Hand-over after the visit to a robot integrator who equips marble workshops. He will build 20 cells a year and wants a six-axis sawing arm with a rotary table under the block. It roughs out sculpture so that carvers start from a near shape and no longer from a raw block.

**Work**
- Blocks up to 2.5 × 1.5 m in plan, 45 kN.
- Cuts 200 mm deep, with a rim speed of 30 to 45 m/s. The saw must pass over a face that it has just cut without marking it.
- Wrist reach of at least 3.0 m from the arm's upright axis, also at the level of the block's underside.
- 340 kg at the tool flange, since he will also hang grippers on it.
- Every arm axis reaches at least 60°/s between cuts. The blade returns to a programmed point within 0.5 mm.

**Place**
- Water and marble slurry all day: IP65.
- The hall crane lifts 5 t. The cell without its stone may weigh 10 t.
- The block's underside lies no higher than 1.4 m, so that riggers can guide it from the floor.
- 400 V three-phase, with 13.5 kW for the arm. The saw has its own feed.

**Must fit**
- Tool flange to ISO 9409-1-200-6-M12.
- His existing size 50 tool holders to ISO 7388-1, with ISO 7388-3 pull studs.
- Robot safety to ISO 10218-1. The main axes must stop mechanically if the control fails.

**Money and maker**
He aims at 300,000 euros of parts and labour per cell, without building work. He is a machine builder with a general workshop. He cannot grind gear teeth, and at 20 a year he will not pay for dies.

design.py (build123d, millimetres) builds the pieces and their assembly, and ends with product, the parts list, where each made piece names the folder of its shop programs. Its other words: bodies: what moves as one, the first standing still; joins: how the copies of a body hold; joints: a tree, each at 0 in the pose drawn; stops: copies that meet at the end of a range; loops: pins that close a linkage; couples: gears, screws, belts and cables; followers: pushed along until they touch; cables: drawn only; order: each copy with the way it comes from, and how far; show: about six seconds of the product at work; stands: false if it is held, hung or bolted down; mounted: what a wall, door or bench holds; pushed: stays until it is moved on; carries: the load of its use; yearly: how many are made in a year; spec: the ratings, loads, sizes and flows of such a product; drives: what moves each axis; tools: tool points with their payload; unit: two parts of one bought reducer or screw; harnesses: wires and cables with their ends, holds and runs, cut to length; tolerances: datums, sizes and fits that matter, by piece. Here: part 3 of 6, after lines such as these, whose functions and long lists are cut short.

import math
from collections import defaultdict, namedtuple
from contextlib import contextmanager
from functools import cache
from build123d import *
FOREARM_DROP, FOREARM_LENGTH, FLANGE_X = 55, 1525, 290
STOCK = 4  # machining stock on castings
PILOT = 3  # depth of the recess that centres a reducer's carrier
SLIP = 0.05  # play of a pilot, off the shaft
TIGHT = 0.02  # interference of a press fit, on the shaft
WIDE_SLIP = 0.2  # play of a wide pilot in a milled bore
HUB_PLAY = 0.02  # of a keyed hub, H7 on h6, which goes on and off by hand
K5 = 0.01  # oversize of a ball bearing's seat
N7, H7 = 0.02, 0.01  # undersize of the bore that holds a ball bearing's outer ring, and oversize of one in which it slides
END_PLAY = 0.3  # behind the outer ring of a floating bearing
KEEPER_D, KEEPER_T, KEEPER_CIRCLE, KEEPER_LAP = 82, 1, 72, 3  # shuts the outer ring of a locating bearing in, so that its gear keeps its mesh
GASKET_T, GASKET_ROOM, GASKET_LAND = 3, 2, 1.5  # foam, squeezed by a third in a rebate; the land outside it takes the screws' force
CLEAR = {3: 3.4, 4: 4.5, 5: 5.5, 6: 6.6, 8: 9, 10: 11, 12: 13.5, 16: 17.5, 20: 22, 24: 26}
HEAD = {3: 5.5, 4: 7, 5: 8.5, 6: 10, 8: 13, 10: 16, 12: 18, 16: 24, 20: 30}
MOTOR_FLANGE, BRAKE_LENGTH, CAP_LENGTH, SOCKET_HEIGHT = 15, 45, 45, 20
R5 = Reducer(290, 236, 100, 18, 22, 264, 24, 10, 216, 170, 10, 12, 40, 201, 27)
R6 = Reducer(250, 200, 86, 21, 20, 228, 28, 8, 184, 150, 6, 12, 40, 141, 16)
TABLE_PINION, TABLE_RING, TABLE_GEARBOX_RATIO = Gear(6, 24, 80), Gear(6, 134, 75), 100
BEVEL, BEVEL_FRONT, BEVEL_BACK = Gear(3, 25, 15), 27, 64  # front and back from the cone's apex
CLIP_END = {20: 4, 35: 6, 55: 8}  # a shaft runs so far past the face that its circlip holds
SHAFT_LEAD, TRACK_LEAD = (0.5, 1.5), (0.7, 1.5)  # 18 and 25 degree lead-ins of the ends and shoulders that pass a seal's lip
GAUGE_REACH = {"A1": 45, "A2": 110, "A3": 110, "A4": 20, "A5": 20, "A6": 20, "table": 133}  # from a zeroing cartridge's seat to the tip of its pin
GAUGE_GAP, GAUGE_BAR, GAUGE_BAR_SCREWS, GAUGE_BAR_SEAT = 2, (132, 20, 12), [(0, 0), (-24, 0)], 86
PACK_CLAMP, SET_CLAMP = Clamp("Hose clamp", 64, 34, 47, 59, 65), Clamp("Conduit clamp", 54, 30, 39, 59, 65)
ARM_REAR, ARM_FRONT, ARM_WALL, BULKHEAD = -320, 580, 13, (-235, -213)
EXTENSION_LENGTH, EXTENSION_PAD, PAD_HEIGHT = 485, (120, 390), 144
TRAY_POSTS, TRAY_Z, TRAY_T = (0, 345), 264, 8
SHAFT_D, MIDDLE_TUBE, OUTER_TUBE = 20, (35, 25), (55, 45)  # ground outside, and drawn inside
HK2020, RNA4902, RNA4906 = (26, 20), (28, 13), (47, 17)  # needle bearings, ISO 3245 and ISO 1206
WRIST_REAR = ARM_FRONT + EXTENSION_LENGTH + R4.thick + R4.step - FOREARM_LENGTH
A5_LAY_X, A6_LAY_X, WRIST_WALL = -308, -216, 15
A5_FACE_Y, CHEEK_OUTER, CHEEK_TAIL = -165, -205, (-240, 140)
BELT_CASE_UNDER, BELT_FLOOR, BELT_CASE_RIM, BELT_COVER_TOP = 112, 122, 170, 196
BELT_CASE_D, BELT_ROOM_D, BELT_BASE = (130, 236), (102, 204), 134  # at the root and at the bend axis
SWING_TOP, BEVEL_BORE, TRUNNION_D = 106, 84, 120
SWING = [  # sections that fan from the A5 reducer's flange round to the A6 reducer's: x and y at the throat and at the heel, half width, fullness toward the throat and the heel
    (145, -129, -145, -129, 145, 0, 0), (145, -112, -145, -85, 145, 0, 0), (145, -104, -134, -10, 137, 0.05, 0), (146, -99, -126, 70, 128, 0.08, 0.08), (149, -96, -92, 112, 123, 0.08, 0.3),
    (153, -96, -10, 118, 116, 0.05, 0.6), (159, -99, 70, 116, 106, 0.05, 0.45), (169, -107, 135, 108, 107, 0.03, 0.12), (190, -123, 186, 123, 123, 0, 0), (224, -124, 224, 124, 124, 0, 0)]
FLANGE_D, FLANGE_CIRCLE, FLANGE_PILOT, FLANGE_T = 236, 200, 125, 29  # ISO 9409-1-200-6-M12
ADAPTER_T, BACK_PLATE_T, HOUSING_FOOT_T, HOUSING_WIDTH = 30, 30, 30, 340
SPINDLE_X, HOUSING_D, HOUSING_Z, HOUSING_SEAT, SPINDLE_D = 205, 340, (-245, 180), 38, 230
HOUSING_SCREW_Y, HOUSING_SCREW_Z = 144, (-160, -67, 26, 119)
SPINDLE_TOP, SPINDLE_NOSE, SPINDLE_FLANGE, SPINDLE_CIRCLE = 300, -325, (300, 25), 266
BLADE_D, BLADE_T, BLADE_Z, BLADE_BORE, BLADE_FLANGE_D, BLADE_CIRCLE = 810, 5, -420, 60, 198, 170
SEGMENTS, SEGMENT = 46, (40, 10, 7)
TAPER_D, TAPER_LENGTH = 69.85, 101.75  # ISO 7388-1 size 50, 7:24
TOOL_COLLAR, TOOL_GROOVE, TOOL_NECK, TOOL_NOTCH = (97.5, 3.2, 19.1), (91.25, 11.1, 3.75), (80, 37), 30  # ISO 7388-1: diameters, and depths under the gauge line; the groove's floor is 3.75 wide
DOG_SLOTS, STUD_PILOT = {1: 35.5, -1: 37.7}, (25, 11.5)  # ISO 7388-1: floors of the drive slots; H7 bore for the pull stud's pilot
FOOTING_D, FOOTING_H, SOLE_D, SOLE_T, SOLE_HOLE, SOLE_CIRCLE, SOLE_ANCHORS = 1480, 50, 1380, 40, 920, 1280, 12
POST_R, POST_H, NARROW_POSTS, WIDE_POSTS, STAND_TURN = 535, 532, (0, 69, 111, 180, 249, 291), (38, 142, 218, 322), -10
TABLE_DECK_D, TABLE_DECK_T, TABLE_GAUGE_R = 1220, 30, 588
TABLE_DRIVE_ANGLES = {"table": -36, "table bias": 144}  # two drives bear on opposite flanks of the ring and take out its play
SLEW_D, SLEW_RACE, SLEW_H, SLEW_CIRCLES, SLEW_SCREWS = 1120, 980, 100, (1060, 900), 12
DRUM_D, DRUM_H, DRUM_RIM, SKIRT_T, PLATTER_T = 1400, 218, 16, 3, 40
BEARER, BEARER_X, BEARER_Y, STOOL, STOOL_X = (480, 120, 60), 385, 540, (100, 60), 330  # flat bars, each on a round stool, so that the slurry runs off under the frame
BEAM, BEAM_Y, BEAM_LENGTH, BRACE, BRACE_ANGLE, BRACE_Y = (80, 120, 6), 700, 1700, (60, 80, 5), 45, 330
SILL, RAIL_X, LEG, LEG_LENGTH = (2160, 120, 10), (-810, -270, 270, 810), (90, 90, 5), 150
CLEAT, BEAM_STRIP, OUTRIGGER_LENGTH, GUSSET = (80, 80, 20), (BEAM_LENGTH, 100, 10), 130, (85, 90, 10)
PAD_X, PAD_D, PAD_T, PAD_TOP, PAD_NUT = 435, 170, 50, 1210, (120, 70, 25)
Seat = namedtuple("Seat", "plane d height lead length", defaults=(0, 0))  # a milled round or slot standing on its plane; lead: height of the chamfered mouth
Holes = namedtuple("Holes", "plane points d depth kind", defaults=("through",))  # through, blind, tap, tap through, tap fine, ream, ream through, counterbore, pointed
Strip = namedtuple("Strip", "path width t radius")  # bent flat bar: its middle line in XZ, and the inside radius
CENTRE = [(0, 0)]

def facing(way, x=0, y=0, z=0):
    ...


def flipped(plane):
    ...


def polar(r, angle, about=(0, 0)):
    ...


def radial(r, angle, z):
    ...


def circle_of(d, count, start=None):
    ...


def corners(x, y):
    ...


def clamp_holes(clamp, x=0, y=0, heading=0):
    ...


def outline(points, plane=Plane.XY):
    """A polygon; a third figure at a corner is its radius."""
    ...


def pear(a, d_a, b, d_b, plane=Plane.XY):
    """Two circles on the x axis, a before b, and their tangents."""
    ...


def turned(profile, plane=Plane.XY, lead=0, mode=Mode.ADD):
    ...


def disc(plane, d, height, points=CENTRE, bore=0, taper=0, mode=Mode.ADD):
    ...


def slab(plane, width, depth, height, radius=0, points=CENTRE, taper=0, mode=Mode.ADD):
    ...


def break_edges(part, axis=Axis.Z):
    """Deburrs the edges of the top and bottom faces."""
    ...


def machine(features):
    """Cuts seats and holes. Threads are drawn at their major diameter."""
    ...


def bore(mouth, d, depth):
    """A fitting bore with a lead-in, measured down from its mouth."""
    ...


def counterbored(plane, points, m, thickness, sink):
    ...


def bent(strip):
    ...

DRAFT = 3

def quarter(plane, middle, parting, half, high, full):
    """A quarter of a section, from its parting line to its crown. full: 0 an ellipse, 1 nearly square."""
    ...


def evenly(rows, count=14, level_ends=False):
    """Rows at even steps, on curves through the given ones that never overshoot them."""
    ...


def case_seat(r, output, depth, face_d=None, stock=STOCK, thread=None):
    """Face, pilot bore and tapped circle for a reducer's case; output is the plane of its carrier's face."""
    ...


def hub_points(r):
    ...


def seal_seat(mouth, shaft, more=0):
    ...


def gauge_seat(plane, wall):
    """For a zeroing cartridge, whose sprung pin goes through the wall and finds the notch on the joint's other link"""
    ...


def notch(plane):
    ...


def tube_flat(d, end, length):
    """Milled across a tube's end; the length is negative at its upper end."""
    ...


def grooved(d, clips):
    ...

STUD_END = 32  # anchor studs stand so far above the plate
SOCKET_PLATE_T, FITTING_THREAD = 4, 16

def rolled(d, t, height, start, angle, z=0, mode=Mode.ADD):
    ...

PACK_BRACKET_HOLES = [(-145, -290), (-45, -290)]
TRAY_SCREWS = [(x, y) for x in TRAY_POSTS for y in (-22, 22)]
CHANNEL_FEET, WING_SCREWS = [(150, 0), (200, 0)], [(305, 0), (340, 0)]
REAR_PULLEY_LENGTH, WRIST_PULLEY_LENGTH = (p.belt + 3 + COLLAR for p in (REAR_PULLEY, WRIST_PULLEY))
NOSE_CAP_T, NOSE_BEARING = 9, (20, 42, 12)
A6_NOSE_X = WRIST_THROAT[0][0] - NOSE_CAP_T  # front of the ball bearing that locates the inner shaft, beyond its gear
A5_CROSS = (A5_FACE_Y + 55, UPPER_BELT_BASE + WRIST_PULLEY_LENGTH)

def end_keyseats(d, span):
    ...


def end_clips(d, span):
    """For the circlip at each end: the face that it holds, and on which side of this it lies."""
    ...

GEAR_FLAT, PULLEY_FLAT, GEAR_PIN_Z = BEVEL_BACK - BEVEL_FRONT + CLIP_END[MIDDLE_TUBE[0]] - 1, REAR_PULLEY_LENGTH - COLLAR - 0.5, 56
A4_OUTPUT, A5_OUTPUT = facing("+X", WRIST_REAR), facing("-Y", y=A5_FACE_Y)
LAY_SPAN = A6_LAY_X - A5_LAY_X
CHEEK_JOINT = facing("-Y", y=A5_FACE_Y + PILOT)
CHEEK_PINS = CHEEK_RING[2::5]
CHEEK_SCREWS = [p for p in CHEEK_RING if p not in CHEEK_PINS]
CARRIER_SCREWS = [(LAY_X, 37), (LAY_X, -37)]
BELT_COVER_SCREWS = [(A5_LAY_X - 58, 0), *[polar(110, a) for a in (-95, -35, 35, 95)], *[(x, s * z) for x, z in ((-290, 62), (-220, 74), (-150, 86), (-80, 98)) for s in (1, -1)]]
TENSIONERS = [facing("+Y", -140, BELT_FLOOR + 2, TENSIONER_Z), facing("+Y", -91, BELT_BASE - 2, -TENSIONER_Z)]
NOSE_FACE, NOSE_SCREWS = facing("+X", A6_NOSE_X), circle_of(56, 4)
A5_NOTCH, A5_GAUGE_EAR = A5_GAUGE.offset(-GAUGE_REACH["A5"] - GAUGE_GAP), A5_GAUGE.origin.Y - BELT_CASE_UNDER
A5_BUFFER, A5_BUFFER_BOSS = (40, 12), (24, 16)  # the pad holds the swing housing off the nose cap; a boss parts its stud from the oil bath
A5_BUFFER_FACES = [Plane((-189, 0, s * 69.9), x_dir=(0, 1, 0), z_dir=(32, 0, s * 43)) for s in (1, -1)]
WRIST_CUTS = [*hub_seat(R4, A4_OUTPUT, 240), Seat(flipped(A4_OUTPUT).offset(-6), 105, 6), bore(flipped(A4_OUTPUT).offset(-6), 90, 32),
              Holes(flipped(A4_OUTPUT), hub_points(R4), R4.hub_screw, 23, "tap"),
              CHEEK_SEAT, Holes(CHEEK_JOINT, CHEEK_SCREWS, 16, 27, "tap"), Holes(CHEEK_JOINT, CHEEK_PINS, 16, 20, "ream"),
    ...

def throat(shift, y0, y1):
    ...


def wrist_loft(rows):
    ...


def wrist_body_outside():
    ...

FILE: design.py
@cache
def wrist_body_room():
    with BuildPart() as part:
        wrist_loft([(WRIST_REAR + 34, -92, 86, 92, 0.1), (-310, -118, 88, 95, 0.2), (-240, -120, 88, 94, 0.4), (-140, -120, 88, 90, 0.5)])
        throat(WRIST_WALL + 4, -250, 150)
        disc(NOSE_FACE.offset(-15), 80, 20, mode=Mode.SUBTRACT)
        for face in A5_BUFFER_FACES:
            disc(flipped(face), *A5_BUFFER_BOSS, taper=DRAFT, mode=Mode.SUBTRACT)
        disc(facing("+X", WRIST_REAR - 20), 82, 70)
        extrude(pear(A5_LAY_X, BELT_ROOM_D[0], 0, BELT_ROOM_D[1], facing("+Y", y=BELT_FLOOR + STOCK)), 60, dir=(0, 1, 0))
        disc(facing("+Y", y=BELT_FLOOR), 176, BELT_BASE - BELT_FLOOR + 2, mode=Mode.SUBTRACT)
        disc(TENSIONERS[1].offset(STOCK), 28, -14, mode=Mode.SUBTRACT)
        disc(facing("+Y", y=BELT_CASE_UNDER - 5), 141, 40)
        disc(facing("+Y", y=60), BEVEL_BORE - 2 * STOCK, 75, [(A5_LAY_X, 0), (A6_LAY_X, 0)])
        extrude(pear(A5_LAY_X, 90, A6_LAY_X, 90, facing("+Y", y=40)), 46, dir=(0, 1, 0))
    return part.part


def make_wrist_body():
    with BuildPart() as part:
        add(wrist_body_outside())
        add(wrist_body_room(), mode=Mode.SUBTRACT)
        machine(WRIST_CUTS)
    return part.part


NOSE_CAP = [(0, 0), (35, 0), (35, NOSE_CAP_T), (0, NOSE_CAP_T)]
NOSE_CAP_CUTS = [Seat(facing("-Z", z=7), 35, 7), *counterbored(facing("+Z", z=NOSE_CAP_T), NOSE_SCREWS, 4, NOSE_CAP_T, 4.5)]
GEAR_SPACER_LENGTH = A6_NOSE_X - NOSE_BEARING[2] - A6_LAY_X + BEVEL_FRONT  # sets the depth of the mesh
GEAR_SPACER = [(10.25, 0), (13.5, 0), (13.5, GEAR_SPACER_LENGTH), (10.25, GEAR_SPACER_LENGTH)]


def make_nose_cap():
    return turned_piece(NOSE_CAP, NOSE_CAP_CUTS)


def make_gear_spacer():
    return turned_piece(GEAR_SPACER)


CHEEK_FACE = facing("-Y", y=CHEEK_OUTER)
CHEEK_T, CHEEK_SINK = A5_FACE_Y - CHEEK_OUTER, 17
CHEEK_CUTS = [Seat(facing("+Y", -85, A5_FACE_Y + PILOT), 300, STOCK + 2, 0, 170), bore(flipped(CHEEK_JOINT), R5.hub, PILOT), Holes(flipped(CHEEK_JOINT), CHEEK_PINS, 16, 22, "ream"),
              *counterbored(CHEEK_FACE, hub_points(R5), 12, CHEEK_T, CHEEK_SINK), *counterbored(CHEEK_FACE, CHEEK_SCREWS, 16, CHEEK_T + PILOT, CHEEK_SINK)]


@cache
def wrist_cheek_outside():
    with BuildPart() as part:
        extrude(pear(*CHEEK_TAIL, 0, R5.flange, CHEEK_JOINT.offset(-STOCK)), CHEEK_T + PILOT + STOCK, dir=(0, -1, 0), taper=DRAFT)
        fillet(part.faces().sort_by(Axis.Y)[0].edges(), 16)
    return part.part


def make_wrist_cheek():
    with BuildPart() as part:
        add(wrist_cheek_outside())
        machine(CHEEK_CUTS)
    return part.part


BELT_COVER_H, BELT_COVER_SKIN, BELT_COVER_EDGE, BELT_COVER_SINK = BELT_COVER_TOP - BELT_CASE_RIM, 7, 10, 12
BELT_REBATE_D = [d - 2 * GASKET_LAND for d in BELT_CASE_D]
BELT_COVER_CUTS = [Holes(facing("-Z"), BELT_COVER_SCREWS, CLEAR[6], BELT_COVER_H), Holes(facing("+Z", z=BELT_COVER_H), BELT_COVER_SCREWS, 11, BELT_COVER_SINK, "counterbore")]


def make_belt_cover(edge=BELT_COVER_EDGE):
    with BuildPart() as part:
        extrude(pear(A5_LAY_X, BELT_CASE_D[0], 0, BELT_CASE_D[1]), BELT_COVER_H, dir=(0, 0, 1))
        if edge:
            fillet(part.faces().sort_by(Axis.Z)[-1].edges(), edge)
        extrude(pear(A5_LAY_X, BELT_ROOM_D[0], 0, BELT_ROOM_D[1]), BELT_COVER_H - BELT_COVER_SKIN, dir=(0, 0, 1), mode=Mode.SUBTRACT)
        extrude(pear(A5_LAY_X, BELT_REBATE_D[0], 0, BELT_REBATE_D[1]), GASKET_ROOM, dir=(0, 0, 1), mode=Mode.SUBTRACT)
        machine(BELT_COVER_CUTS)
    return part.part


def make_belt_cover_gasket():
    with BuildPart() as part:
        extrude(pear(A5_LAY_X, BELT_REBATE_D[0], 0, BELT_REBATE_D[1]), GASKET_T, dir=(0, 0, 1))
        extrude(pear(A5_LAY_X, BELT_ROOM_D[0], 0, BELT_ROOM_D[1]), GASKET_T, dir=(0, 0, 1), mode=Mode.SUBTRACT)
        disc(Plane.XY, CLEAR[6], GASKET_T, BELT_COVER_SCREWS, mode=Mode.SUBTRACT)
    return part.part


KEEPER_SCREWS = circle_of(KEEPER_CIRCLE, 2)
KEEPER_TAPS = Holes(facing("-Z", z=BEVEL_BACK), KEEPER_SCREWS, 4, 13, "tap")


def bearing_keeper(seat):
    with BuildPart() as part:
        disc(Plane.XY, KEEPER_D, KEEPER_T, bore=seat - 2 * KEEPER_LAP)
        disc(Plane.XY, CLEAR[4], KEEPER_T, KEEPER_SCREWS, mode=Mode.SUBTRACT)
    return part.part


def make_bearing_keeper_6204():
    return bearing_keeper(47)


def make_bearing_keeper_6007():
    return bearing_keeper(62)


CARRIER_H, CARRIER_FLANGE = BELT_BASE - BEVEL_BACK, BELT_BASE - BELT_FLOOR
CARRIER_BORES, CARRIER_LEGS, CARRIER_WIDTH = [(-LAY_SPAN / 2, 0), (LAY_SPAN / 2, 0)], (BEVEL_BORE - SLIP, 57), 96  # both legs are pilots; the second is flatted to this width, and only clocks the carrier
BEVEL_CARRIER_CUTS = [*counterbored(facing("+Z", z=CARRIER_H), [(0, z) for _, z in CARRIER_SCREWS], 8, CARRIER_FLANGE, 7),
                      *[f for x, _ in CARRIER_BORES for f in (Seat(facing("-Z", x, 0, CARRIER_H), 36, CARRIER_H), bore(facing("-Z", x), 47 + H7, 14), KEEPER_TAPS._replace(plane=facing("-Z", x)),
                                                              bore(facing("+Z", x, 0, CARRIER_H), 47 + H7, 14 + END_PLAY), seal_seat(facing("+Z", x, 0, CARRIER_H - 14), 25, 1))]]


def carrier_legs():
    with BuildSketch() as sketch:
        with Locations(CARRIER_BORES[1]):
            Circle(CARRIER_LEGS[0] / 2)
            Rectangle(CARRIER_LEGS[1], CARRIER_WIDTH, mode=Mode.INTERSECT)
        with Locations(CARRIER_BORES[0]):
            Circle(CARRIER_LEGS[0] / 2)
    return sketch.sketch


def make_bevel_carrier():
    with BuildPart() as part:
        extrude(pear(-LAY_SPAN / 2, CARRIER_WIDTH, LAY_SPAN / 2, CARRIER_WIDTH, Plane.XY.offset(CARRIER_H)), CARRIER_FLANGE, dir=(0, 0, -1))
        extrude(carrier_legs(), CARRIER_H, dir=(0, 0, 1))
        machine(BEVEL_CARRIER_CUTS)
    return part.part


def stepped_shaft(span, shoulder, d=SHAFT_D, inside=0):
    """Two bearing seats, and a shoulder between them, on which a seal can run."""
    r, track, (drop, lead) = (d + K5) / 2, d / 2 + SHOULDER_RISE, TRACK_LEAD
    return [(inside / 2, span[0]), (r, span[0]), (r, shoulder[0]), (track - drop, shoulder[0]), (track, shoulder[0] + lead), (track, shoulder[1]), (r, shoulder[1]), (r, span[1]), (inside / 2, span[1])]


HOLDER_X = (158, 166)  # flange of the A6 bearing holder
LAY_SHOULDER, SHOULDER_RISE = (BEVEL_BACK + 14, BELT_BASE - 14), 2.5
A5_LAY_SPAN, A6_LAY_SPAN, A6_INPUT_SPAN = ((BEVEL_FRONT - CLIP_END[SHAFT_D], end) for end in (A5_CROSS[1], BELT_BASE + WRIST_PULLEY_LENGTH, 215))
A6_CROSS_SPAN = (BEVEL_FRONT - CLIP_END[MIDDLE_TUBE[0]], A6_LAY_SPAN[1])
A5_LAY_SHAFT, A6_LAY_SHAFT = stepped_shaft(A5_LAY_SPAN, LAY_SHOULDER), stepped_shaft(A6_LAY_SPAN, LAY_SHOULDER)
CROSS_BORE, CROSS_NEEDLE_Z = 22, A6_LAY_SPAN[1] - HK2020[1] - 5
A6_CROSS_TUBE = [*stepped_shaft(A6_CROSS_SPAN, LAY_SHOULDER, MIDDLE_TUBE[0], CROSS_BORE)[:-1], (HK2020[0] / 2, A6_LAY_SPAN[1]), (HK2020[0] / 2, CROSS_NEEDLE_Z), (CROSS_BORE / 2, CROSS_NEEDLE_Z)]
A6_INPUT_SHAFT, A6_INPUT_CLIPS = stepped_shaft(A6_INPUT_SPAN, (BEVEL_BACK + 14, HOLDER_X[1] - 14)), end_clips(SHAFT_D, A6_INPUT_SPAN)[:1]
A6_CROSS_TUBE_CUTS = [tube_flat(MIDDLE_TUBE[0], A6_CROSS_SPAN[0], GEAR_FLAT), tube_flat(MIDDLE_TUBE[0], A6_CROSS_SPAN[1], 1 - WRIST_PULLEY_LENGTH)]


def short_shaft(profile, d, features, clips):
    with BuildPart() as part:
        turned(profile, lead=0.5)
        grooved(d, clips)
        machine(features)
    return part.part

def make_a5_lay_shaft():
    return short_shaft(A5_LAY_SHAFT, SHAFT_D, end_keyseats(SHAFT_D, A5_LAY_SPAN), end_clips(SHAFT_D, A5_LAY_SPAN))


def make_a6_lay_shaft():
    return short_shaft(A6_LAY_SHAFT, SHAFT_D, end_keyseats(SHAFT_D, A6_LAY_SPAN), end_clips(SHAFT_D, A6_LAY_SPAN))


def make_a6_cross_tube():
    return short_shaft(A6_CROSS_TUBE, MIDDLE_TUBE[0], A6_CROSS_TUBE_CUTS, end_clips(MIDDLE_TUBE[0], A6_CROSS_SPAN))


def make_a6_input_shaft():
    return short_shaft(A6_INPUT_SHAFT, SHAFT_D, end_keyseats(SHAFT_D, A6_INPUT_SPAN), A6_INPUT_CLIPS)


SLEEVE_LENGTH = A5_LAY_X - BEVEL_BACK - WRIST_REAR
SEAT_6007, SEAT_6204 = (62 + H7) / 2, (47 + H7) / 2
SEAL_DEPTH = 22  # from the mouth of a bearing's bore to the floor of the seal behind it
INPUT_SLEEVE = [(20.5, 0), (52, 0), (52, 6), (45 + TIGHT, 6), (45 + TIGHT, SLEEVE_LENGTH), ((62 - N7) / 2, SLEEVE_LENGTH), ((62 - N7) / 2, SLEEVE_LENGTH - 14),
                (23.5, SLEEVE_LENGTH - 14), (23.5, SLEEVE_LENGTH - SEAL_DEPTH), (20.5, SLEEVE_LENGTH - SEAL_DEPTH)]
TRUNNION = [(SEAT_6007, BEVEL_BACK), ((BEVEL_BORE - SLIP) / 2, BEVEL_BACK), ((BEVEL_BORE - SLIP) / 2, SWING_TOP), (TRUNNION_D / 2 + 0.01, SWING_TOP), (TRUNNION_D / 2 + 0.01, BELT_BASE),
            (SEAT_6007, BELT_BASE), (SEAT_6007, LAY_SHOULDER[1] - END_PLAY), (27.5, LAY_SHOULDER[1] - END_PLAY), (27.5, BELT_BASE - SEAL_DEPTH),
            (25.5, BELT_BASE - SEAL_DEPTH), (25.5, LAY_SHOULDER[0]), (SEAT_6007, LAY_SHOULDER[0])]
TRUNNION_SCREWS, HOLDER_SCREWS = circle_of(101, 6), circle_of(126, 4)
OIL_WAYS, OIL_WAY_D = circle_of(120, 4, 0), 12  # through holder and housing, so that the A6 reducer shares the swing housing's oil and plugs
TRUNNION_CUTS = [*counterbored(facing("+Z", z=BELT_BASE), TRUNNION_SCREWS, 6, BELT_BASE - SWING_TOP, 13), KEEPER_TAPS]
BEARING_HOLDER = [(SEAT_6204, BEVEL_BACK), (KEEPER_D / 2, BEVEL_BACK), (KEEPER_D / 2, HOLDER_X[0]), (75 - SLIP / 2, HOLDER_X[0]), (75 - SLIP / 2, HOLDER_X[1]), (SEAT_6204, HOLDER_X[1]),
                  (SEAT_6204, HOLDER_X[1] - 14 - END_PLAY), (20.5, HOLDER_X[1] - 14 - END_PLAY), (20.5, BEVEL_BACK + 14), (SEAT_6204, BEVEL_BACK + 14)]
BEARING_HOLDER_CUTS = [Holes(facing("+Z", z=HOLDER_X[1]), HOLDER_SCREWS, CLEAR[6], HOLDER_X[1] - HOLDER_X[0]), KEEPER_TAPS,
                       Holes(facing("+Z", z=HOLDER_X[1]), OIL_WAYS, OIL_WAY_D, HOLDER_X[1] - HOLDER_X[0])]


def turned_piece(profile, features=(), lead=0.5):
    with BuildPart() as part:
        turned(profile, lead=lead)
        machine(features)
    return part.part


def make_input_sleeve():
    return turned_piece(INPUT_SLEEVE)


def make_trunnion():
    return turned_piece(TRUNNION, TRUNNION_CUTS)


def make_bearing_holder():
    return turned_piece(BEARING_HOLDER, BEARING_HOLDER_CUTS)


A6_OUTPUT = facing("+X", FLANGE_X - FLANGE_T)
SWING_FRONT, SWING_UNDER = FLANGE_X - FLANGE_T - R6.step - R6.thick, A5_FACE_Y + R5.step + R5.thick
SWING_CROWN = facing("+Y", y=SWING_TOP)
SWING_PLUGS = [Holes(facing("+Y", y=SWING_TOP - 2), [(-80, 0), (80, 0)], 16, 32, "tap fine")]  # close the holes by which the casting is held on the mill
SWING_PORTS = [Holes(facing("-Z", y=-74).rotated((12, 0, 0)).rotated((0, angle, 0)).offset(reach), CENTRE, 16, 24, "tap fine")
               for angle, reach in ((0, 138), (75, 143))]  # drain and fill, open between the cheeks with A5 bent
A6_NOTCH_X = -14
A6_GAUGE_PAD = facing("+Y", FLANGE_X + A6_NOTCH_X - GAUGE_BAR_SEAT, FLANGE_D / 2 + GAUGE_GAP + GAUGE_REACH["A6"] - GAUGE_BAR[2])
TRUNNION_HOLES = Holes(SWING_CROWN, TRUNNION_SCREWS, 6, 24, "tap through")
SWING_CUTS = [*SWING_PLUGS, *case_seat(R5, A5_OUTPUT, 30, 296),
              Seat(SWING_CROWN, 136, STOCK + 2), bore(SWING_CROWN, BEVEL_BORE, 26), TRUNNION_HOLES,
              *case_seat(R6, A6_OUTPUT, 48), bore(facing("+X", SWING_FRONT - 48), 150, SWING_FRONT - 48 - HOLDER_X[0]), Holes(facing("+X", HOLDER_X[0]), HOLDER_SCREWS, 6, 12, "tap"),
              Holes(facing("+X", HOLDER_X[0]), OIL_WAYS, OIL_WAY_D, 48), Holes(A6_GAUGE_PAD, GAUGE_BAR_SCREWS, 6, 15, "tap"), notch(A5_NOTCH), *SWING_PORTS]


@cache
def swing_housing_outside():
    sections = []
    for x0, y0, x1, y1, half, full_throat, full_heel in evenly(SWING, 22):
        throat_, heel = Vector(x0, y0), Vector(x1, y1)
        plane, reach = Plane((throat_ + heel) / 2, x_dir=heel - throat_, z_dir=(heel - throat_).cross(Vector(0, 0, 1))), (heel - throat_).length / 2
        sections.append(Face(Wire([quarter(plane, 0, 0, s * reach, s * z, full) for s, full in ((1, full_heel), (-1, full_throat)) for z in (half, -half)])))
    with BuildPart() as part:
        loft(sections)
        disc(facing("+Y", y=SWING_UNDER - STOCK), R5.flange + 2, STOCK + 8)
        turned([(0, SWING_TOP - 2), (135, SWING_TOP - 2, 60), (200, SWING_TOP + 34), (0, SWING_TOP + 34)], facing("+Y"), mode=Mode.SUBTRACT)
        disc(SWING_CROWN.offset(-6), 134, 6 + STOCK, taper=20)
        slab(flipped(A6_GAUGE_PAD), 44, 22, 28, 6, [(GAUGE_BAR_SCREWS[1][0] / 2, 0)], taper=-DRAFT)
        extrude(pear(-55, 44, 0, 22, A5_NOTCH.rotated((0, 90, 0))), 22, dir=(0, -1, 0))
    return part.part


@cache
def swing_housing_room():
    r = R5.body / 2
    with BuildPart() as part:
        turned([(0, SWING_UNDER - 15), (r - STOCK, SWING_UNDER - 15), (r - STOCK, SWING_UNDER + 26), (r + 4, SWING_UNDER + 34), (r + 4, SWING_UNDER + 68), (r - 12, 10), (r - 16, SWING_TOP - 24, 45),
                (BEVEL_BORE / 2 - STOCK, SWING_TOP - 24), (BEVEL_BORE / 2 - STOCK, SWING_TOP + 15), (0, SWING_TOP + 15)], facing("+Y"))
        turned([(0, 60), (70, 60), (70, 114, 10), (46, 134, 10), (46, HOLDER_X[0] + STOCK), (71, HOLDER_X[0] + STOCK), (71, SWING_FRONT - 44), (R6.body / 2 - STOCK, SWING_FRONT - 44),
                (R6.body / 2 - STOCK, SWING_FRONT + 15), (0, SWING_FRONT + 15)], facing("+X"))
    return part.part


def make_swing_housing():
    with BuildPart() as part:
        add(swing_housing_outside())
        add(swing_housing_room(), mode=Mode.SUBTRACT)
        machine(SWING_CUTS)
    return part.part


FLANGE_HOLES, FLANGE_PIN = circle_of(FLANGE_CIRCLE, 6), [(FLANGE_CIRCLE / 2, 0)]
TOOL_FLANGE = [(25, -FLANGE_T), (R6.hub / 2, -FLANGE_T), (R6.hub / 2, -FLANGE_T - PILOT), (FLANGE_D / 2, -FLANGE_T - PILOT), (FLANGE_D / 2, 0), (FLANGE_PILOT / 2, 0), (FLANGE_PILOT / 2, -8), (25, -8)]
TOOL_FLANGE_CUTS = [*counterbored(Plane.XY, circle_of(R6.hub_circle, R6.hub_count, 0), 12, FLANGE_T, 14),
                    Holes(Plane.XY, FLANGE_HOLES, 12, 20, "tap"), Holes(Plane.XY, FLANGE_PIN, 12, 14, "ream"), notch(facing("+X", FLANGE_D / 2, 0, A6_NOTCH_X))]


def make_tool_flange():
    return turned_piece(TOOL_FLANGE, TOOL_FLANGE_CUTS, 1)


# ================================================================ spindle head
ADAPTER = [(45, -6), ((FLANGE_PILOT - SLIP) / 2, -6), ((FLANGE_PILOT - SLIP) / 2, 0), (FLANGE_D / 2, 0), (FLANGE_D / 2, ADAPTER_T),
           ((FLANGE_PILOT - SLIP) / 2, ADAPTER_T), ((FLANGE_PILOT - SLIP) / 2, ADAPTER_T + 5), (45, ADAPTER_T + 5)]
ADAPTER_CUTS = [Holes(facing("-Z"), FLANGE_HOLES, CLEAR[12], ADAPTER_T), Holes(facing("-Z"), FLANGE_PIN, 12.5, ADAPTER_T)]  # the pin passes clear, and clocks the back plate


def make_adapter():
    return turned_piece(ADAPTER, ADAPTER_CUTS, 1)


HOUSING_SCREWS = [(s * HOUSING_SCREW_Y, z) for s in (1, -1) for z in HOUSING_SCREW_Z]
HOUSING_LENGTH, HOUSING_MIDDLE = HOUSING_Z[1] - HOUSING_Z[0], sum(HOUSING_Z) / 2
HOSE_BRACKET_SCREWS, FITTING_BRACKET_SCREWS = [(35, 155), (-35, 155)], [(45, 260), (-45, 260)]
BACK_PLATE_CUTS = [*counterbored(facing("+Z", z=BACK_PLATE_T), FLANGE_HOLES, 12, BACK_PLATE_T, 16),
                   Holes(facing("+Z", z=BACK_PLATE_T), HOUSING_SCREWS, 12, BACK_PLATE_T, "tap through"),
                   Holes(facing("+Z", z=BACK_PLATE_T), HOSE_BRACKET_SCREWS, 10, BACK_PLATE_T, "tap through"),
                   bore(facing("-Z"), FLANGE_PILOT, 6), Holes(facing("-Z"), FLANGE_PIN, 12, 18, "ream")]


def make_back_plate():
    with BuildPart() as part:
        slab(Plane.XY, HOUSING_WIDTH, HOUSING_LENGTH, BACK_PLATE_T, 8, [(0, HOUSING_MIDDLE)])
        machine(BACK_PLATE_CUTS)
    return part.part


HOUSING_BACK = ADAPTER_T + BACK_PLATE_T
HOUSING_ENDS = [facing("-Z", SPINDLE_X, 0, HOUSING_Z[0]), facing("+Z", SPINDLE_X, 0, HOUSING_Z[1])]
FOOT_FACE, SCREW_NOTCH, KEY_HOLE_X = HOUSING_BACK + HOUSING_FOOT_T, (22, 82, 133), SPINDLE_X + 104  # the foot's screws go in sideways through notches, and their key through the barrel
SIDE_GROOVE = (22, 200, 157, -218)  # width, length, floor and height
HOUSING_SIDE_CUTS = [seat for s in (1, -1) for seat in (
    Seat(Plane((FOOT_FACE + 12, s * SCREW_NOTCH[2], sum(HOUSING_SCREW_Z) / 4), x_dir=(0, 0, 1), z_dir=(0, s, 0)), 24, 38, 0, HOUSING_SCREW_Z[-1] - HOUSING_SCREW_Z[0] + 20),
    *[Seat(Plane((FOOT_FACE + SCREW_NOTCH[1] / 2 + 1, s * SCREW_NOTCH[2], z), x_dir=(1, 0, 0), z_dir=(0, s, 0)), SCREW_NOTCH[0], 38, 0, SCREW_NOTCH[1] - SCREW_NOTCH[0]) for z in HOUSING_SCREW_Z],
    Seat(Plane((HOUSING_BACK + SIDE_GROOVE[1] / 2, s * SIDE_GROOVE[2], SIDE_GROOVE[3]), x_dir=(1, 0, 0), z_dir=(0, s, 0)), SIDE_GROOVE[0], 14, 0, SIDE_GROOVE[1] + 20))]
SPINDLE_HOUSING_CUTS = [Seat(facing("-X", HOUSING_BACK, 0, HOUSING_MIDDLE), 570, STOCK + 2),
                        Holes(facing("-X", HOUSING_BACK), [(y, -z) for y, z in HOUSING_SCREWS], CLEAR[12], HOUSING_FOOT_T + 2),
                        *HOUSING_SIDE_CUTS, Holes(facing("+X", KEY_HOLE_X), HOUSING_SCREWS, 16, KEY_HOLE_X - FOOT_FACE - SCREW_NOTCH[1] + 4, "counterbore"),
                        *[f for end in HOUSING_ENDS for f in (Seat(end, 470, STOCK + 2), bore(end, SPINDLE_D, HOUSING_SEAT + 2))],
                        Holes(HOUSING_ENDS[0], circle_of(SPINDLE_CIRCLE, 8), 12, 24, "tap")]


@cache
def spindle_housing_outside():
    plane, foot = facing("+Z", z=HOUSING_Z[0] - STOCK), HOUSING_BACK + HOUSING_FOOT_T + 2
    side = [(HOUSING_BACK - STOCK, HOUSING_WIDTH / 2), (foot, HOUSING_WIDTH / 2 - 2, 4), (foot, 128), (SPINDLE_X, 125)]
    with BuildPart() as part:
        disc(plane, HOUSING_D, HOUSING_LENGTH + 2 * STOCK, [(SPINDLE_X, 0)])
        slab(plane, 100, 400, HOUSING_LENGTH + 2 * STOCK, points=[(HOUSING_BACK - 50, 0)], mode=Mode.SUBTRACT)
        extrude(outline(side + [(p[0], -p[1], *p[2:]) for p in side[::-1]], plane), HOUSING_LENGTH + 2 * STOCK)
    return part.part


@cache
def spindle_housing_room():
    side, (z0, z1) = [(-122, 100, 12), (-75, 124, 30), (80, 124, 30), (148, 45, 80)], HOUSING_Z
    with BuildPart() as part:
        disc(facing("+Z", SPINDLE_X, 0, z0 - 15), SPINDLE_D - 2 * STOCK, HOUSING_LENGTH + 30)
        extrude(outline(side + [(x, -y, r) for x, y, r in side[::-1]], facing("+Z", SPINDLE_X, 0, z0 + HOUSING_SEAT)), HOUSING_LENGTH - 2 * HOUSING_SEAT)
    return part.part


def make_spindle_housing():
    with BuildPart() as part:
        add(spindle_housing_outside())
        add(spindle_housing_room(), mode=Mode.SUBTRACT)
        machine(SPINDLE_HOUSING_CUTS)
    return part.part


DOG_WIDTH = 25.4
ARBOR_END, ARBOR_TOP = BLADE_Z - BLADE_T + 0.5, SPINDLE_NOSE + TAPER_LENGTH
COLLAR_R, COLLAR_TOP, COLLAR_UNDER = TOOL_COLLAR[0] / 2, SPINDLE_NOSE - TOOL_COLLAR[1], SPINDLE_NOSE - TOOL_COLLAR[2]
BLADE_SPIGOT_R = (BLADE_BORE - HUB_PLAY) / 2
ARBOR = [(0, ARBOR_END), (BLADE_SPIGOT_R, ARBOR_END), (BLADE_SPIGOT_R, BLADE_Z), (BLADE_FLANGE_D / 2, BLADE_Z), (BLADE_FLANGE_D / 2, BLADE_Z + 16), (72, BLADE_Z + 16), (COLLAR_R, BLADE_Z + 30),
         (COLLAR_R, COLLAR_TOP), (TAPER_D / 2, COLLAR_TOP), (TAPER_D / 2, SPINDLE_NOSE), (TAPER_D / 2 - TAPER_LENGTH * 7 / 48, ARBOR_TOP), (0, ARBOR_TOP)]
GRIPPER_GROOVE = [(r, SPINDLE_NOSE - TOOL_GROOVE[1] + s * (TOOL_GROOVE[2] / 2 + (r - TOOL_GROOVE[0] / 2) * math.tan(math.radians(30))))
                  for r, s in ((COLLAR_R + 1, 1), (TOOL_GROOVE[0] / 2, 1), (TOOL_GROOVE[0] / 2, -1), (COLLAR_R + 1, -1))]
BLADE_SCREWS, SUNK_HEAD = circle_of(BLADE_CIRCLE, 8), (17.92, 4.96)  # ISO 10642 M8; the heads lie in the core, so that the blade passes over a face that it has cut
ARBOR_CUTS = [Holes(facing("+Z", z=ARBOR_TOP), CENTRE, 24, 47, "tap"), Holes(facing("-Z", z=BLADE_Z), BLADE_SCREWS, 8, 16, "tap through"),
              *[Seat(Plane((s * floor, 0, COLLAR_TOP), x_dir=(0, 0, 1), z_dir=(s, 0, 0)), DOG_WIDTH + 0.3, 15, 0, 33) for s, floor in DOG_SLOTS.items()],
              Seat(Plane((TOOL_NOTCH, TOOL_NOTCH + 8, SPINDLE_NOSE - TOOL_GROOVE[1]), x_dir=(0, 0, 1), z_dir=(1, 0, 0)), 16, 10, 0, 17)]


def make_arbor():
    with BuildPart() as part:
        turned(ARBOR, lead=0.5)
        turned(GRIPPER_GROOVE, mode=Mode.SUBTRACT)
        disc(Plane.XY.offset(COLLAR_UNDER), TOOL_COLLAR[0] + 2, TOOL_COLLAR[2] - TOOL_NECK[1], bore=TOOL_NECK[0], mode=Mode.SUBTRACT)
        machine([*ARBOR_CUTS, bore(facing("+Z", z=ARBOR_TOP), *STUD_PILOT)])
    return part.part


BLADE_CORE_R = BLADE_D / 2 - SEGMENT[1]


def make_saw_blade():
    with BuildPart() as part:
        with BuildSketch():
            Circle(BLADE_CORE_R)
            Circle(BLADE_BORE / 2, mode=Mode.SUBTRACT)
            with PolarLocations(BLADE_CORE_R, SEGMENTS, 180 / SEGMENTS):
                SlotOverall(44, 12, mode=Mode.SUBTRACT)  # gullets
        extrude(amount=BLADE_T)
        with Locations(*[facing("-Z", *p) for p in BLADE_SCREWS]):
            CounterSinkHole(CLEAR[8] / 2, SUNK_HEAD[0] / 2, counter_sink_angle=90)
    return part.part


def make_diamond_segment():
    with BuildPart() as part:
        disc(Plane.XY.offset((BLADE_T - SEGMENT[2]) / 2), BLADE_D, SEGMENT[2], bore=2 * BLADE_CORE_R)
        slab(Plane.XY.offset(-5), 60, SEGMENT[0], 15, points=[(BLADE_CORE_R, 0)], mode=Mode.INTERSECT)
    return part.part


NOZZLE = [(2.5, -8), (5, -8), (5, 0), (6.75, 0), (6.75, 8), (4.5, 12), (4, 62), (2.5, 62)]
NOZZLE_CIRCLE = 236


def make_nozzle():
    with BuildPart() as part:
        turned(NOZZLE)
        with BuildSketch():
            RegularPolygon(7, 6, major_radius=False)
            Circle(2.5, mode=Mode.SUBTRACT)
        extrude(amount=7)
    return part.part


# ================================================================ hose brackets and reel
def strip_face(strip, leg, along, side=1):
    """A plane on one leg of a bent strip, so far from the leg's start; side 1 lies to the left of the path."""
    a, b = (Vector(x, 0, z) for x, z in strip.path[leg:leg + 2])
    way = (b - a).normalized()
    normal = Vector(-way.Z, 0, way.X) * side
    return Plane(a + way * along + normal * strip.t / 2, x_dir=way, z_dir=normal)


def strip_piece(strip, features):
    with BuildPart() as part:
        bent(strip)
        break_edges(part, Axis.Y)
        machine(features)
    return part.part


def tie_eyes(face, t, *ys):
    """Three holes for the two ties of each service coil"""
    return Holes(face, [(0, y + k * TIE_PITCH) for y in ys for k in (-1, 0, 1)], TIE_EYE, t)


TIE_EYE, TIE_PITCH = 6, 12
HOSE_KNEE = (ADAPTER_T - 4, 312)
HOSE_PEAK = polar(265, 137, HOSE_KNEE)
HOSE_BRACKET = Strip([(HOSE_KNEE[0], 132), HOSE_KNEE, HOSE_PEAK, polar(130, 14, HOSE_PEAK)], 140, 8, 12)
CUFF_SEAT, CUFF_PLATE_T, CUFF_SCREWS = strip_face(HOSE_BRACKET, 2, 104), 8, [(-48, 50), (10, -56), (-20, -56)]
CUFF_PLATE = [(34, 90, 12), (-64, 66, 12), (-133, -120, 30), (-125, -172, 8), (-17, -154, 8), (84, -12, 12)]
CUFF_CLAMPS = {"tool": (-75, -140, 100), "cuff": (30, 25, 26)}  # the pack comes in from the side, so that its bight stands clear of wrist and blade
CUFF_PLATE_CUTS = [Holes(facing("+Z", z=CUFF_PLATE_T), CUFF_SCREWS, CLEAR[8], CUFF_PLATE_T),
                   *[Holes(facing("+Z", z=CUFF_PLATE_T), clamp_holes(PACK_CLAMP, *place), 6, CUFF_PLATE_T, "tap through") for place in CUFF_CLAMPS.values()]]
SIGNAL_TIES, SIGNAL_TIE_Y = strip_face(HOSE_BRACKET, 1, 135, -1), 50
HOSE_BRACKET_CUTS = [Holes(facing("-X", ADAPTER_T - 8), [(y, -z) for y, z in HOSE_BRACKET_SCREWS], CLEAR[10], 8),
                     Holes(CUFF_SEAT, CUFF_SCREWS, 8, 8, "tap through"), tie_eyes(SIGNAL_TIES, HOSE_BRACKET.t, SIGNAL_TIE_Y),
                     Holes(facing("+X", ADAPTER_T), FITTING_BRACKET_SCREWS, 8, 8, "tap through")]
FITTING_BRACKET = Strip([(ADAPTER_T + 2, 235), (ADAPTER_T + 2, 390), (122, 390), (122, 428)], 140, 4, 6)  # the pack's thin hoses end on it, so that pack and spindle are changed each without the other
FITTING_SEAT, FITTINGS = flipped(strip_face(FITTING_BRACKET, 1, 44, -1)), {"cooling flow": (0, -51), "tool release": (0, -17), "purge air": (0, 17), "cooling return": (0, 51)}
JUMPER_TIES = strip_face(FITTING_BRACKET, 2, 26, -1)
FITTING_BRACKET_CUTS = [Holes(facing("+X", ADAPTER_T + FITTING_BRACKET.t), FITTING_BRACKET_SCREWS, CLEAR[8], FITTING_BRACKET.t),
                        Holes(FITTING_SEAT.offset(FITTING_BRACKET.t), list(FITTINGS.values()), FITTING_THREAD + 0.5, FITTING_BRACKET.t),
                        tie_eyes(JUMPER_TIES, FITTING_BRACKET.t, *[-y for _, y in FITTINGS.values()])]


def make_hose_bracket():
    return strip_piece(HOSE_BRACKET, HOSE_BRACKET_CUTS)


def make_cuff_plate():
    with BuildPart() as part:
        extrude(outline(CUFF_PLATE), CUFF_PLATE_T)
        machine(CUFF_PLATE_CUTS)
    return part.part


def make_fitting_bracket():
    return strip_piece(FITTING_BRACKET, FITTING_BRACKET_CUTS)


WING, WING_TURN = Strip([(-30, 3), (55, 3), (152, -31), polar(105, 38, (152, -31))], 90, 6, 9), -63  # x runs forward and to the arm's right
WING_SEAT, WING_CLAMP = strip_face(WING, 2, 62, -1), (0, 0, -44)
WING_CUTS = [Holes(facing("+Z", z=WING.t), circle_of(math.dist(*WING_SCREWS), 2, -WING_TURN), CLEAR[10], WING.t),
             Holes(WING_SEAT, clamp_holes(PACK_CLAMP, *WING_CLAMP), 6, WING.t, "tap through")]


def make_forearm_hose_bracket():
    return strip_piece(WING, WING_CUTS)


WING_AT = Pos(ARM_FRONT + sum(x for x, _ in WING_SCREWS) / 2, 0, PAD_HEIGHT - FOREARM_DROP) * Rot(0, 0, WING_TURN)


PACK_START, SET_START = (-275, -470, -10), (-110, -340, -15)  # x, y and heading of the first clamps
PACK_BRACKET = [(-175, -268, 15), (-20, -268, 15), (-20, -330, 15), (-272, -535, 15), (-315, -522, 15), (-295, -410, 15)]
PACK_BRACKET_T = 10
PACK_BRACKET_CUTS = [Holes(facing("+Z", z=PACK_BRACKET_T), PACK_BRACKET_HOLES, CLEAR[10], PACK_BRACKET_T),
                     Holes(facing("+Z", z=PACK_BRACKET_T), clamp_holes(PACK_CLAMP, *PACK_START) + clamp_holes(SET_CLAMP, *SET_START), 6, PACK_BRACKET_T, "tap through")]


def make_column_hose_bracket():
    with BuildPart() as part:
        extrude(outline(PACK_BRACKET), PACK_BRACKET_T)
        break_edges(part)
        machine(PACK_BRACKET_CUTS)
    return part.part


TRAY = [(-40, 45, 15), (-40, -110, 15), (130, -110, 60), (430, -200, 15), (525, -255, 15), (562, -232, 15), (520, -130, 30), (370, 45, 15)]
TRAY_CLAMP = (505, -190, 35)
TRAY_CUTS = [Holes(facing("+Z", z=TRAY_T), TRAY_SCREWS, CLEAR[10], TRAY_T),
             Holes(facing("+Z", z=TRAY_T), clamp_holes(PACK_CLAMP, *TRAY_CLAMP), 6, TRAY_T, "tap through")]


def make_tray():
    with BuildPart() as part:
        extrude(outline(TRAY), TRAY_T)
        break_edges(part)
        machine(TRAY_CUTS)
    return part.part


HOOK_T, HOOK_TIP, STAY, STAY_LEAN, STAY_END = 10, (590, 565), (35, 35, 3), 15, 25
HOOK = [(322, TRAY_Z + TRAY_T), (362, TRAY_Z + TRAY_T), (345, 555, 170), (622, 545, 12), (622, 592, 12), (292, 606, 215)]
CHANNEL, CHANNEL_X, CHANNEL_BACK, CHANNEL_LIFT = (80, 60, 6), (400, 820), 46, 20  # it runs along the forearm, on spacers that lift it over the arm's flange
CHANNEL_Z = PAD_HEIGHT - FOREARM_DROP + CHANNEL_LIFT + CHANNEL[0] / 2
STAY_LENGTH = (HOOK_TIP[1] - CHANNEL_Z - CHANNEL[0] / 2) / math.cos(math.radians(STAY_LEAN))
STAY_CUTS = [Holes(facing("+Y", y=STAY[1] / 2), CENTRE, CLEAR[10], STAY[1])]
CHANNEL_SCREWS = [(CHANNEL_BACK, ARM_FRONT + x) for x, _ in CHANNEL_FEET]
CHANNEL_CUTS = [Holes(facing("+X", CHANNEL[0] / 2), CHANNEL_SCREWS, 18, CHANNEL[2]),  # the screws and their key pass the upper flange
                Holes(facing("-X", -CHANNEL[0] / 2), [(y, -z) for y, z in CHANNEL_SCREWS], CLEAR[10], CHANNEL[2]),
                Holes(facing("-Y"), [(0, x) for x in range(CHANNEL_X[0] + 30, CHANNEL_X[1], 60)], 14, CHANNEL[2])]


def make_reel_arm():
    with BuildPart() as part:
        extrude(outline(HOOK), HOOK_T)
        break_edges(part)
        disc(Plane.XY, 12, HOOK_T, [HOOK_TIP], mode=Mode.SUBTRACT)
    return part.part


def box_tube(size, z0, z1, features=()):
    width, depth, wall = size
    with BuildPart() as part:
        slab(Plane.XY.offset(z0), width, depth, z1 - z0, 2 * wall)
        slab(Plane.XY.offset(z0), width - 2 * wall, depth - 2 * wall, z1 - z0, wall, mode=Mode.SUBTRACT)
        machine(features)
    return part.part


def make_stay():
    with BuildPart() as part:
        add(box_tube(STAY, -STAY_LENGTH - STAY[0], STAY_END, STAY_CUTS))
        split(bisect_by=facing("+Z", z=-STAY_LENGTH).rotated((0, STAY_LEAN, 0)))
    return part.part


def make_stay_channel():
    width, height, wall = CHANNEL
    with BuildPart() as part:
        slab(Plane.XY.offset(CHANNEL_X[0]), width, height, CHANNEL_X[1] - CHANNEL_X[0], points=[(0, height / 2)])
        slab(Plane.XY, width - 2 * wall, height, CHANNEL_X[1], points=[(0, height / 2 + wall)], mode=Mode.SUBTRACT)
        machine(CHANNEL_CUTS)
    return part.part


REEL_D, REEL_T, REEL_AT, REEL_AXIS = 125, 50, (150, -32, -72), (0.62, -0.72, 0.42)
REEL_PLANE = Plane(REEL_AT, x_dir=Vector(REEL_AXIS).cross(Vector(0.4, -0.2, -1)), z_dir=REEL_AXIS)  # the rope leaves toward -y
REEL_WALL, REEL_AXLE, REEL_DRUM, ROPE_D, ROPE_X, ROPE_OUTLET = 3, 16, (112, 84, 36), 2.5, -45, 58  # the drum's rims, floor and width


def make_reel():
    """Case of the spring reel with its axle, on its hanger; the origin is the hanger's eye."""
    hanger, outlet = Plane((0, 0, 0), x_dir=(REEL_AT[0], 0, REEL_AT[2]), z_dir=(0, -1, 0)), Plane(REEL_PLANE.location * facing("-Y", ROPE_X).location)
    with BuildPart() as part:
        extrude(pear(0, 30, 170, 40, hanger), 5, dir=(0, -1, 0))
        turned([(0, -REEL_T / 2), (REEL_D / 2, -REEL_T / 2, 5), (REEL_D / 2, REEL_T / 2, 5), (16, REEL_T / 2), (16, REEL_T / 2 - 1.5), (9, REEL_T / 2 - 1.5), (9, REEL_T / 2 + 3), (0, REEL_T / 2 + 3)], REEL_PLANE)
        disc(outlet, 16, ROPE_OUTLET)
        disc(REEL_PLANE.offset(REEL_WALL - REEL_T / 2), REEL_D - 2 * REEL_WALL, REEL_T - 2 * REEL_WALL, bore=REEL_AXLE - SLIP, mode=Mode.SUBTRACT)
        disc(outlet, 7, ROPE_OUTLET, mode=Mode.SUBTRACT)
        disc(hanger, CLEAR[10], 5, mode=Mode.SUBTRACT)
    return part.part


def make_reel_drum():
    """It holds the spiral spring and 2 m of wire rope"""
    rim, floor, half = (size / 2 for size in REEL_DRUM)
    side = [(REEL_AXLE / 2, REEL_T / 2 - REEL_WALL - 0.2), (14, REEL_T / 2 - REEL_WALL - 0.2), (14, half), (rim, half), (rim, half - 3), (floor, half - 3)]
    return turned_piece([(r, -z) for r, z in side] + side[::-1])


# ================================================================ rotary table
TABLE_DECK_Z = FOOTING_H + SOLE_T + POST_H
SLEW_SEAT = Seat(facing("+Z", z=TABLE_DECK_T - 2), SLEW_D + 10, 3)  # faced once the stand is welded
SLEW_Z = TABLE_DECK_Z + SLEW_SEAT.plane.origin.Z
PLATTER_TOP = SLEW_Z + SLEW_H + PLATTER_T - PILOT
BEAM_Z = PLATTER_TOP + STOOL[1] + BEARER[2] + SILL[2]
TABLE_CENTRES = TABLE_RING.module * (TABLE_RING.teeth - TABLE_PINION.teeth) / 2
TABLE_DRIVES = {name: polar(TABLE_CENTRES, angle) for name, angle in TABLE_DRIVE_ANGLES.items()}
GEARBOX_PILOT, GEARBOX_CIRCLE, GEARBOX_LENGTH = 175, 215, 230
TABLE_EARTH = Holes(facing("+Z", z=SOLE_T), [(0, SOLE_CIRCLE / 2)], 8, 15, "tap")
SOLE_PLATE_CUTS = [Holes(facing("+Z", z=SOLE_T), circle_of(SOLE_CIRCLE, SOLE_ANCHORS), 24, SOLE_T), TABLE_EARTH]
TABLE_DECK_CUTS = [Holes(facing("+Z", z=TABLE_DECK_T), circle_of(TABLE_DECK_D - 30, 4, 90 / 6), 7, TABLE_DECK_T),  # clamping holes
                   Holes(facing("+Z", z=TABLE_DECK_T), circle_of(SLEW_CIRCLES[0], SLEW_SCREWS), 16, TABLE_DECK_T, "tap through"),
                   *[f for p in TABLE_DRIVES.values() for f in (Holes(facing("-Z", *p), circle_of(GEARBOX_CIRCLE, 8), 12, TABLE_DECK_T, "tap through"), bore(facing("-Z", *p), GEARBOX_PILOT, 12))],
                   SLEW_SEAT, notch(facing("+Z", TABLE_GAUGE_R, 0, TABLE_DECK_T))]


def make_table_footing():
    with BuildPart() as part:
        turned([(0, 0), (FOOTING_D / 2, 0), (FOOTING_D / 2 - 25, FOOTING_H), (0, FOOTING_H)])
        disc(Plane.XY.offset(FOOTING_H), 20, SOLE_T + STUD_END, circle_of(SOLE_CIRCLE, SOLE_ANCHORS))
    return part.part


def make_sole_plate():
    with BuildPart() as part:
        disc(Plane.XY, SOLE_D, SOLE_T, bore=SOLE_HOLE)
        break_edges(part)
        machine(SOLE_PLATE_CUTS)
    return part.part


NARROW_POST, WIDE_POST = (100, 100, 6), (100, 200, 6)


def make_narrow_post():
    return box_tube(NARROW_POST, 0, POST_H)


def make_wide_post():
    return box_tube(WIDE_POST, 0, POST_H)


def make_table_deck(features=TABLE_DECK_CUTS):
    with BuildPart() as part:
        disc(Plane.XY, TABLE_DECK_D, TABLE_DECK_T, bore=300)
        disc(Plane.XY, GEARBOX_PILOT - 8, TABLE_DECK_T, TABLE_DRIVES.values(), mode=Mode.SUBTRACT)
        machine(features)
    return part.part


PLATTER_R = DRUM_D / 2 - SKIRT_T
BEARER_BOLTS, SKIRT_ANGLES, SKIRT_GAP, SKIRT_SCREW_Z = corners(STOOL_X, BEARER_Y), range(15, 180, 30), 0.1, 11


TABLE_GAUGE = facing("+Z", *polar(TABLE_GAUGE_R, 20), PLATTER_T)
PLATTER_CUTS = [Holes(facing("+Z", z=PLATTER_T), circle_of(SLEW_CIRCLES[1], SLEW_SCREWS), CLEAR[16], PLATTER_T), Holes(facing("+Z", z=PLATTER_T), BEARER_BOLTS, CLEAR[20], PLATTER_T),
                *[Holes(radial(PLATTER_R, a + half, SKIRT_SCREW_Z), CENTRE, 8, 16, "tap") for half in (0, 180) for a in SKIRT_ANGLES], *gauge_seat(TABLE_GAUGE, PLATTER_T),
                bore(facing("-Z"), SLEW_RACE + WIDE_SLIP, PILOT)]  # faced seat and pilot of the slewing ring

SKIRT_CUTS = [Holes(radial(DRUM_D / 2, a, DRUM_H + DRUM_RIM - PLATTER_T + SKIRT_SCREW_Z), CENTRE, 10, SKIRT_T + 1) for a in SKIRT_ANGLES]


def make_platter(features=PLATTER_CUTS):
    with BuildPart() as part:
        disc(Plane.XY, 2 * PLATTER_R, PLATTER_T)
        break_edges(part)
        machine(features)
    return part.part


def make_table_skirt():
    with BuildPart() as part:
        rolled(DRUM_D, SKIRT_T, DRUM_H, SKIRT_GAP, 180 - 2 * SKIRT_GAP)
        break_edges(part)
        machine(SKIRT_CUTS)
    return part.part


RAIL_LENGTH, BAY = 2 * BEAM_Y - BEAM[0], RAIL_X[1] - RAIL_X[0] - BEAM[0]
BRACE_LENGTH = BAY / math.cos(math.radians(BRACE_ANGLE))
BEARER_CUTS = [Holes(facing("+Z", z=BEARER[2]), [(STOOL_X - BEARER_X, 0)], 20, BEARER[2], "tap through")]
STOOL_PROFILE = [(CLEAR[20] / 2, 0), (STOOL[0] / 2 - 1, 0), (STOOL[0] / 2 - 1, STOOL[1]), (CLEAR[20] / 2, STOOL[1])]
BEAM_CUTS = [Holes(facing("+Y", y=BEAM[1] / 2), [(0, PAD_X), (0, -PAD_X)], 25, BEAM[2])]
PAD_NUT_CUTS = [Holes(facing("+Z", z=PAD_NUT[2]), CENTRE, 24, PAD_NUT[2], "tap through")]


def make_bearer():
    with BuildPart() as part:
        slab(Plane.XY, *BEARER)
        machine(BEARER_CUTS)
    return part.part


def make_stool():
    return turned_piece(STOOL_PROFILE, lead=1)


def make_beam():
    return box_tube(BEAM, -BEAM_LENGTH / 2, BEAM_LENGTH / 2, BEAM_CUTS)


def make_cross_beam():
    return box_tube(BEAM, -RAIL_LENGTH / 2, RAIL_LENGTH / 2)


def make_brace():
    with BuildPart() as part:
        add(box_tube(BRACE, -BRACE_LENGTH, BRACE_LENGTH))
        for s in (1, -1):
            split(bisect_by=Plane((0, 0, s * BRACE_LENGTH / 2), z_dir=(s * math.tan(math.radians(BRACE_ANGLE)), 0, -s)))
    return part.part


def make_frame_leg():
    return box_tube(LEG, -LEG_LENGTH, 0)


def make_outrigger():
    return box_tube(LEG, 0, OUTRIGGER_LENGTH)


def make_gusset():
    with BuildPart() as part:
        extrude(outline([(0, 0), (GUSSET[0], 0), (GUSSET[0], 10), (10, GUSSET[1]), (0, GUSSET[1])]), GUSSET[2])
    return part.part


def make_cleat():
    with BuildPart() as part:
        slab(Plane.XY, *CLEAT)
    return part.part


def make_beam_strip():
    with BuildPart() as part:
        slab(Plane.XY, *BEAM_STRIP)
    return part.part


def make_sill():
    with BuildPart() as part:
        slab(Plane.XY, *SILL)
        break_edges(part)
    return part.part


def make_pad_block():
    with BuildPart() as part:
        slab(Plane.XY, *PAD_NUT)
        machine(PAD_NUT_CUTS)
    return part.part


STEM_LENGTH, STEM_PLATE = 120, (100, 12)
STONE_PAD = [(10, 6), (STEM_PLATE[0] / 2 + 0.3, 6), (STEM_PLATE[0] / 2 + 0.3, 0), (PAD_D / 2 - 1, 0), (PAD_D / 2 - 1, PAD_T), (10, PAD_T)]


def make_stone_pad():
    return turned_piece(STONE_PAD, lead=2)


def make_pad_stem():
    with BuildPart() as part:
        turned([(0, -STEM_LENGTH - 40), (12, -STEM_LENGTH - 40), (12, -24), (22, -24), (STEM_PLATE[0] / 2, -STEM_PLATE[1]), (STEM_PLATE[0] / 2, 0), (0, 0)], lead=1)
        with BuildSketch(Plane.XY.offset(-40)):
            RegularPolygon(18, 6, major_radius=False)
        extrude(amount=16)
    return part.part


STONE_NOSE, STONE_TAIL = [(-1290, 1313), (-1165, 1860)], (1315, 1857)  # y, z along the block
STONE_HOLLOW, STONE_STERN = [(-745, 1685), (-380, 1628), (80, 1618), (595, 1660), (995, 1745)], [(960, 1610), (830, 1400), (800, 1290)]
STONE_PLAN = [(-605, -1320), (632, -1320), (1078, 1340), (-500, 1340), (-655, -1160)]


def make_marble_block():
    flat = BEAM_Y + PAD_D / 2
    with BuildPart() as part:
        with BuildSketch(Plane.YZ):
            with BuildLine():
                Polyline((PAD_D - flat, PAD_TOP), (-BEAM_Y - PAD_D / 4, PAD_TOP), *STONE_NOSE)
                Spline(STONE_NOSE[1], *STONE_HOLLOW, STONE_TAIL)
                Spline(STONE_TAIL, *STONE_STERN, (flat - 20, PAD_TOP), tangents=((-1, -0.7), (-1, -1.2)))
                Line((flat - 20, PAD_TOP), (flat - PAD_D, PAD_TOP))
                ThreePointArc((flat - PAD_D, PAD_TOP), (0, PAD_TOP - 60), (PAD_D - flat, PAD_TOP))
            make_face()
        extrude(amount=1200, both=True)
        extrude(outline(STONE_PLAN), 2000, mode=Mode.INTERSECT)
    return part.part


# ================================================================ bought units
def motor_section(m, z, length, shrink=0):
    """A length of the motor's square body, with its corners cut back for the screws."""
    side, notch = m.flange - 6 - shrink, m.circle / 2 * math.sqrt(0.5) - HEAD[m.screw] / 2 - 3
    with BuildSketch(Plane.XY.offset(z)) as sketch:
        Rectangle(side, side)
        with Locations(*corners(notch + 40, notch + 40)):
            RectangleRounded(80, 80, 12, mode=Mode.SUBTRACT)
    extrude(sketch.sketch, -length)


def motor_sockets(m):
    """Mouths of the power and the resolver socket, which look along +x."""
    return [(m.flange / 2 - 3 + SOCKET_HEIGHT, 0, z - m.length) for z in (CAP_LENGTH + BRAKE_LENGTH / 2, CAP_LENGTH / 2 + 3)]


def make_motor_stator(m):
    length = m.length - BRAKE_LENGTH - CAP_LENGTH
    with BuildPart() as part:
        slab(Plane.XY, m.flange, m.flange, -MOTOR_FLANGE, 16)
        disc(Plane.XY, m.pilot - SLIP, 3.5)
        motor_section(m, -MOTOR_FLANGE, length - MOTOR_FLANGE)
        disc(Plane.XY, CLEAR[m.screw], -MOTOR_FLANGE, circle_of(m.circle, 4), mode=Mode.SUBTRACT)
        disc(Plane.XY.offset(4), m.shaft + 7.1, -m.length, mode=Mode.SUBTRACT)
        disc(Plane.XY.offset(-24.8), m.rotor + 2, 39.6 - length, mode=Mode.SUBTRACT)
    return part.part
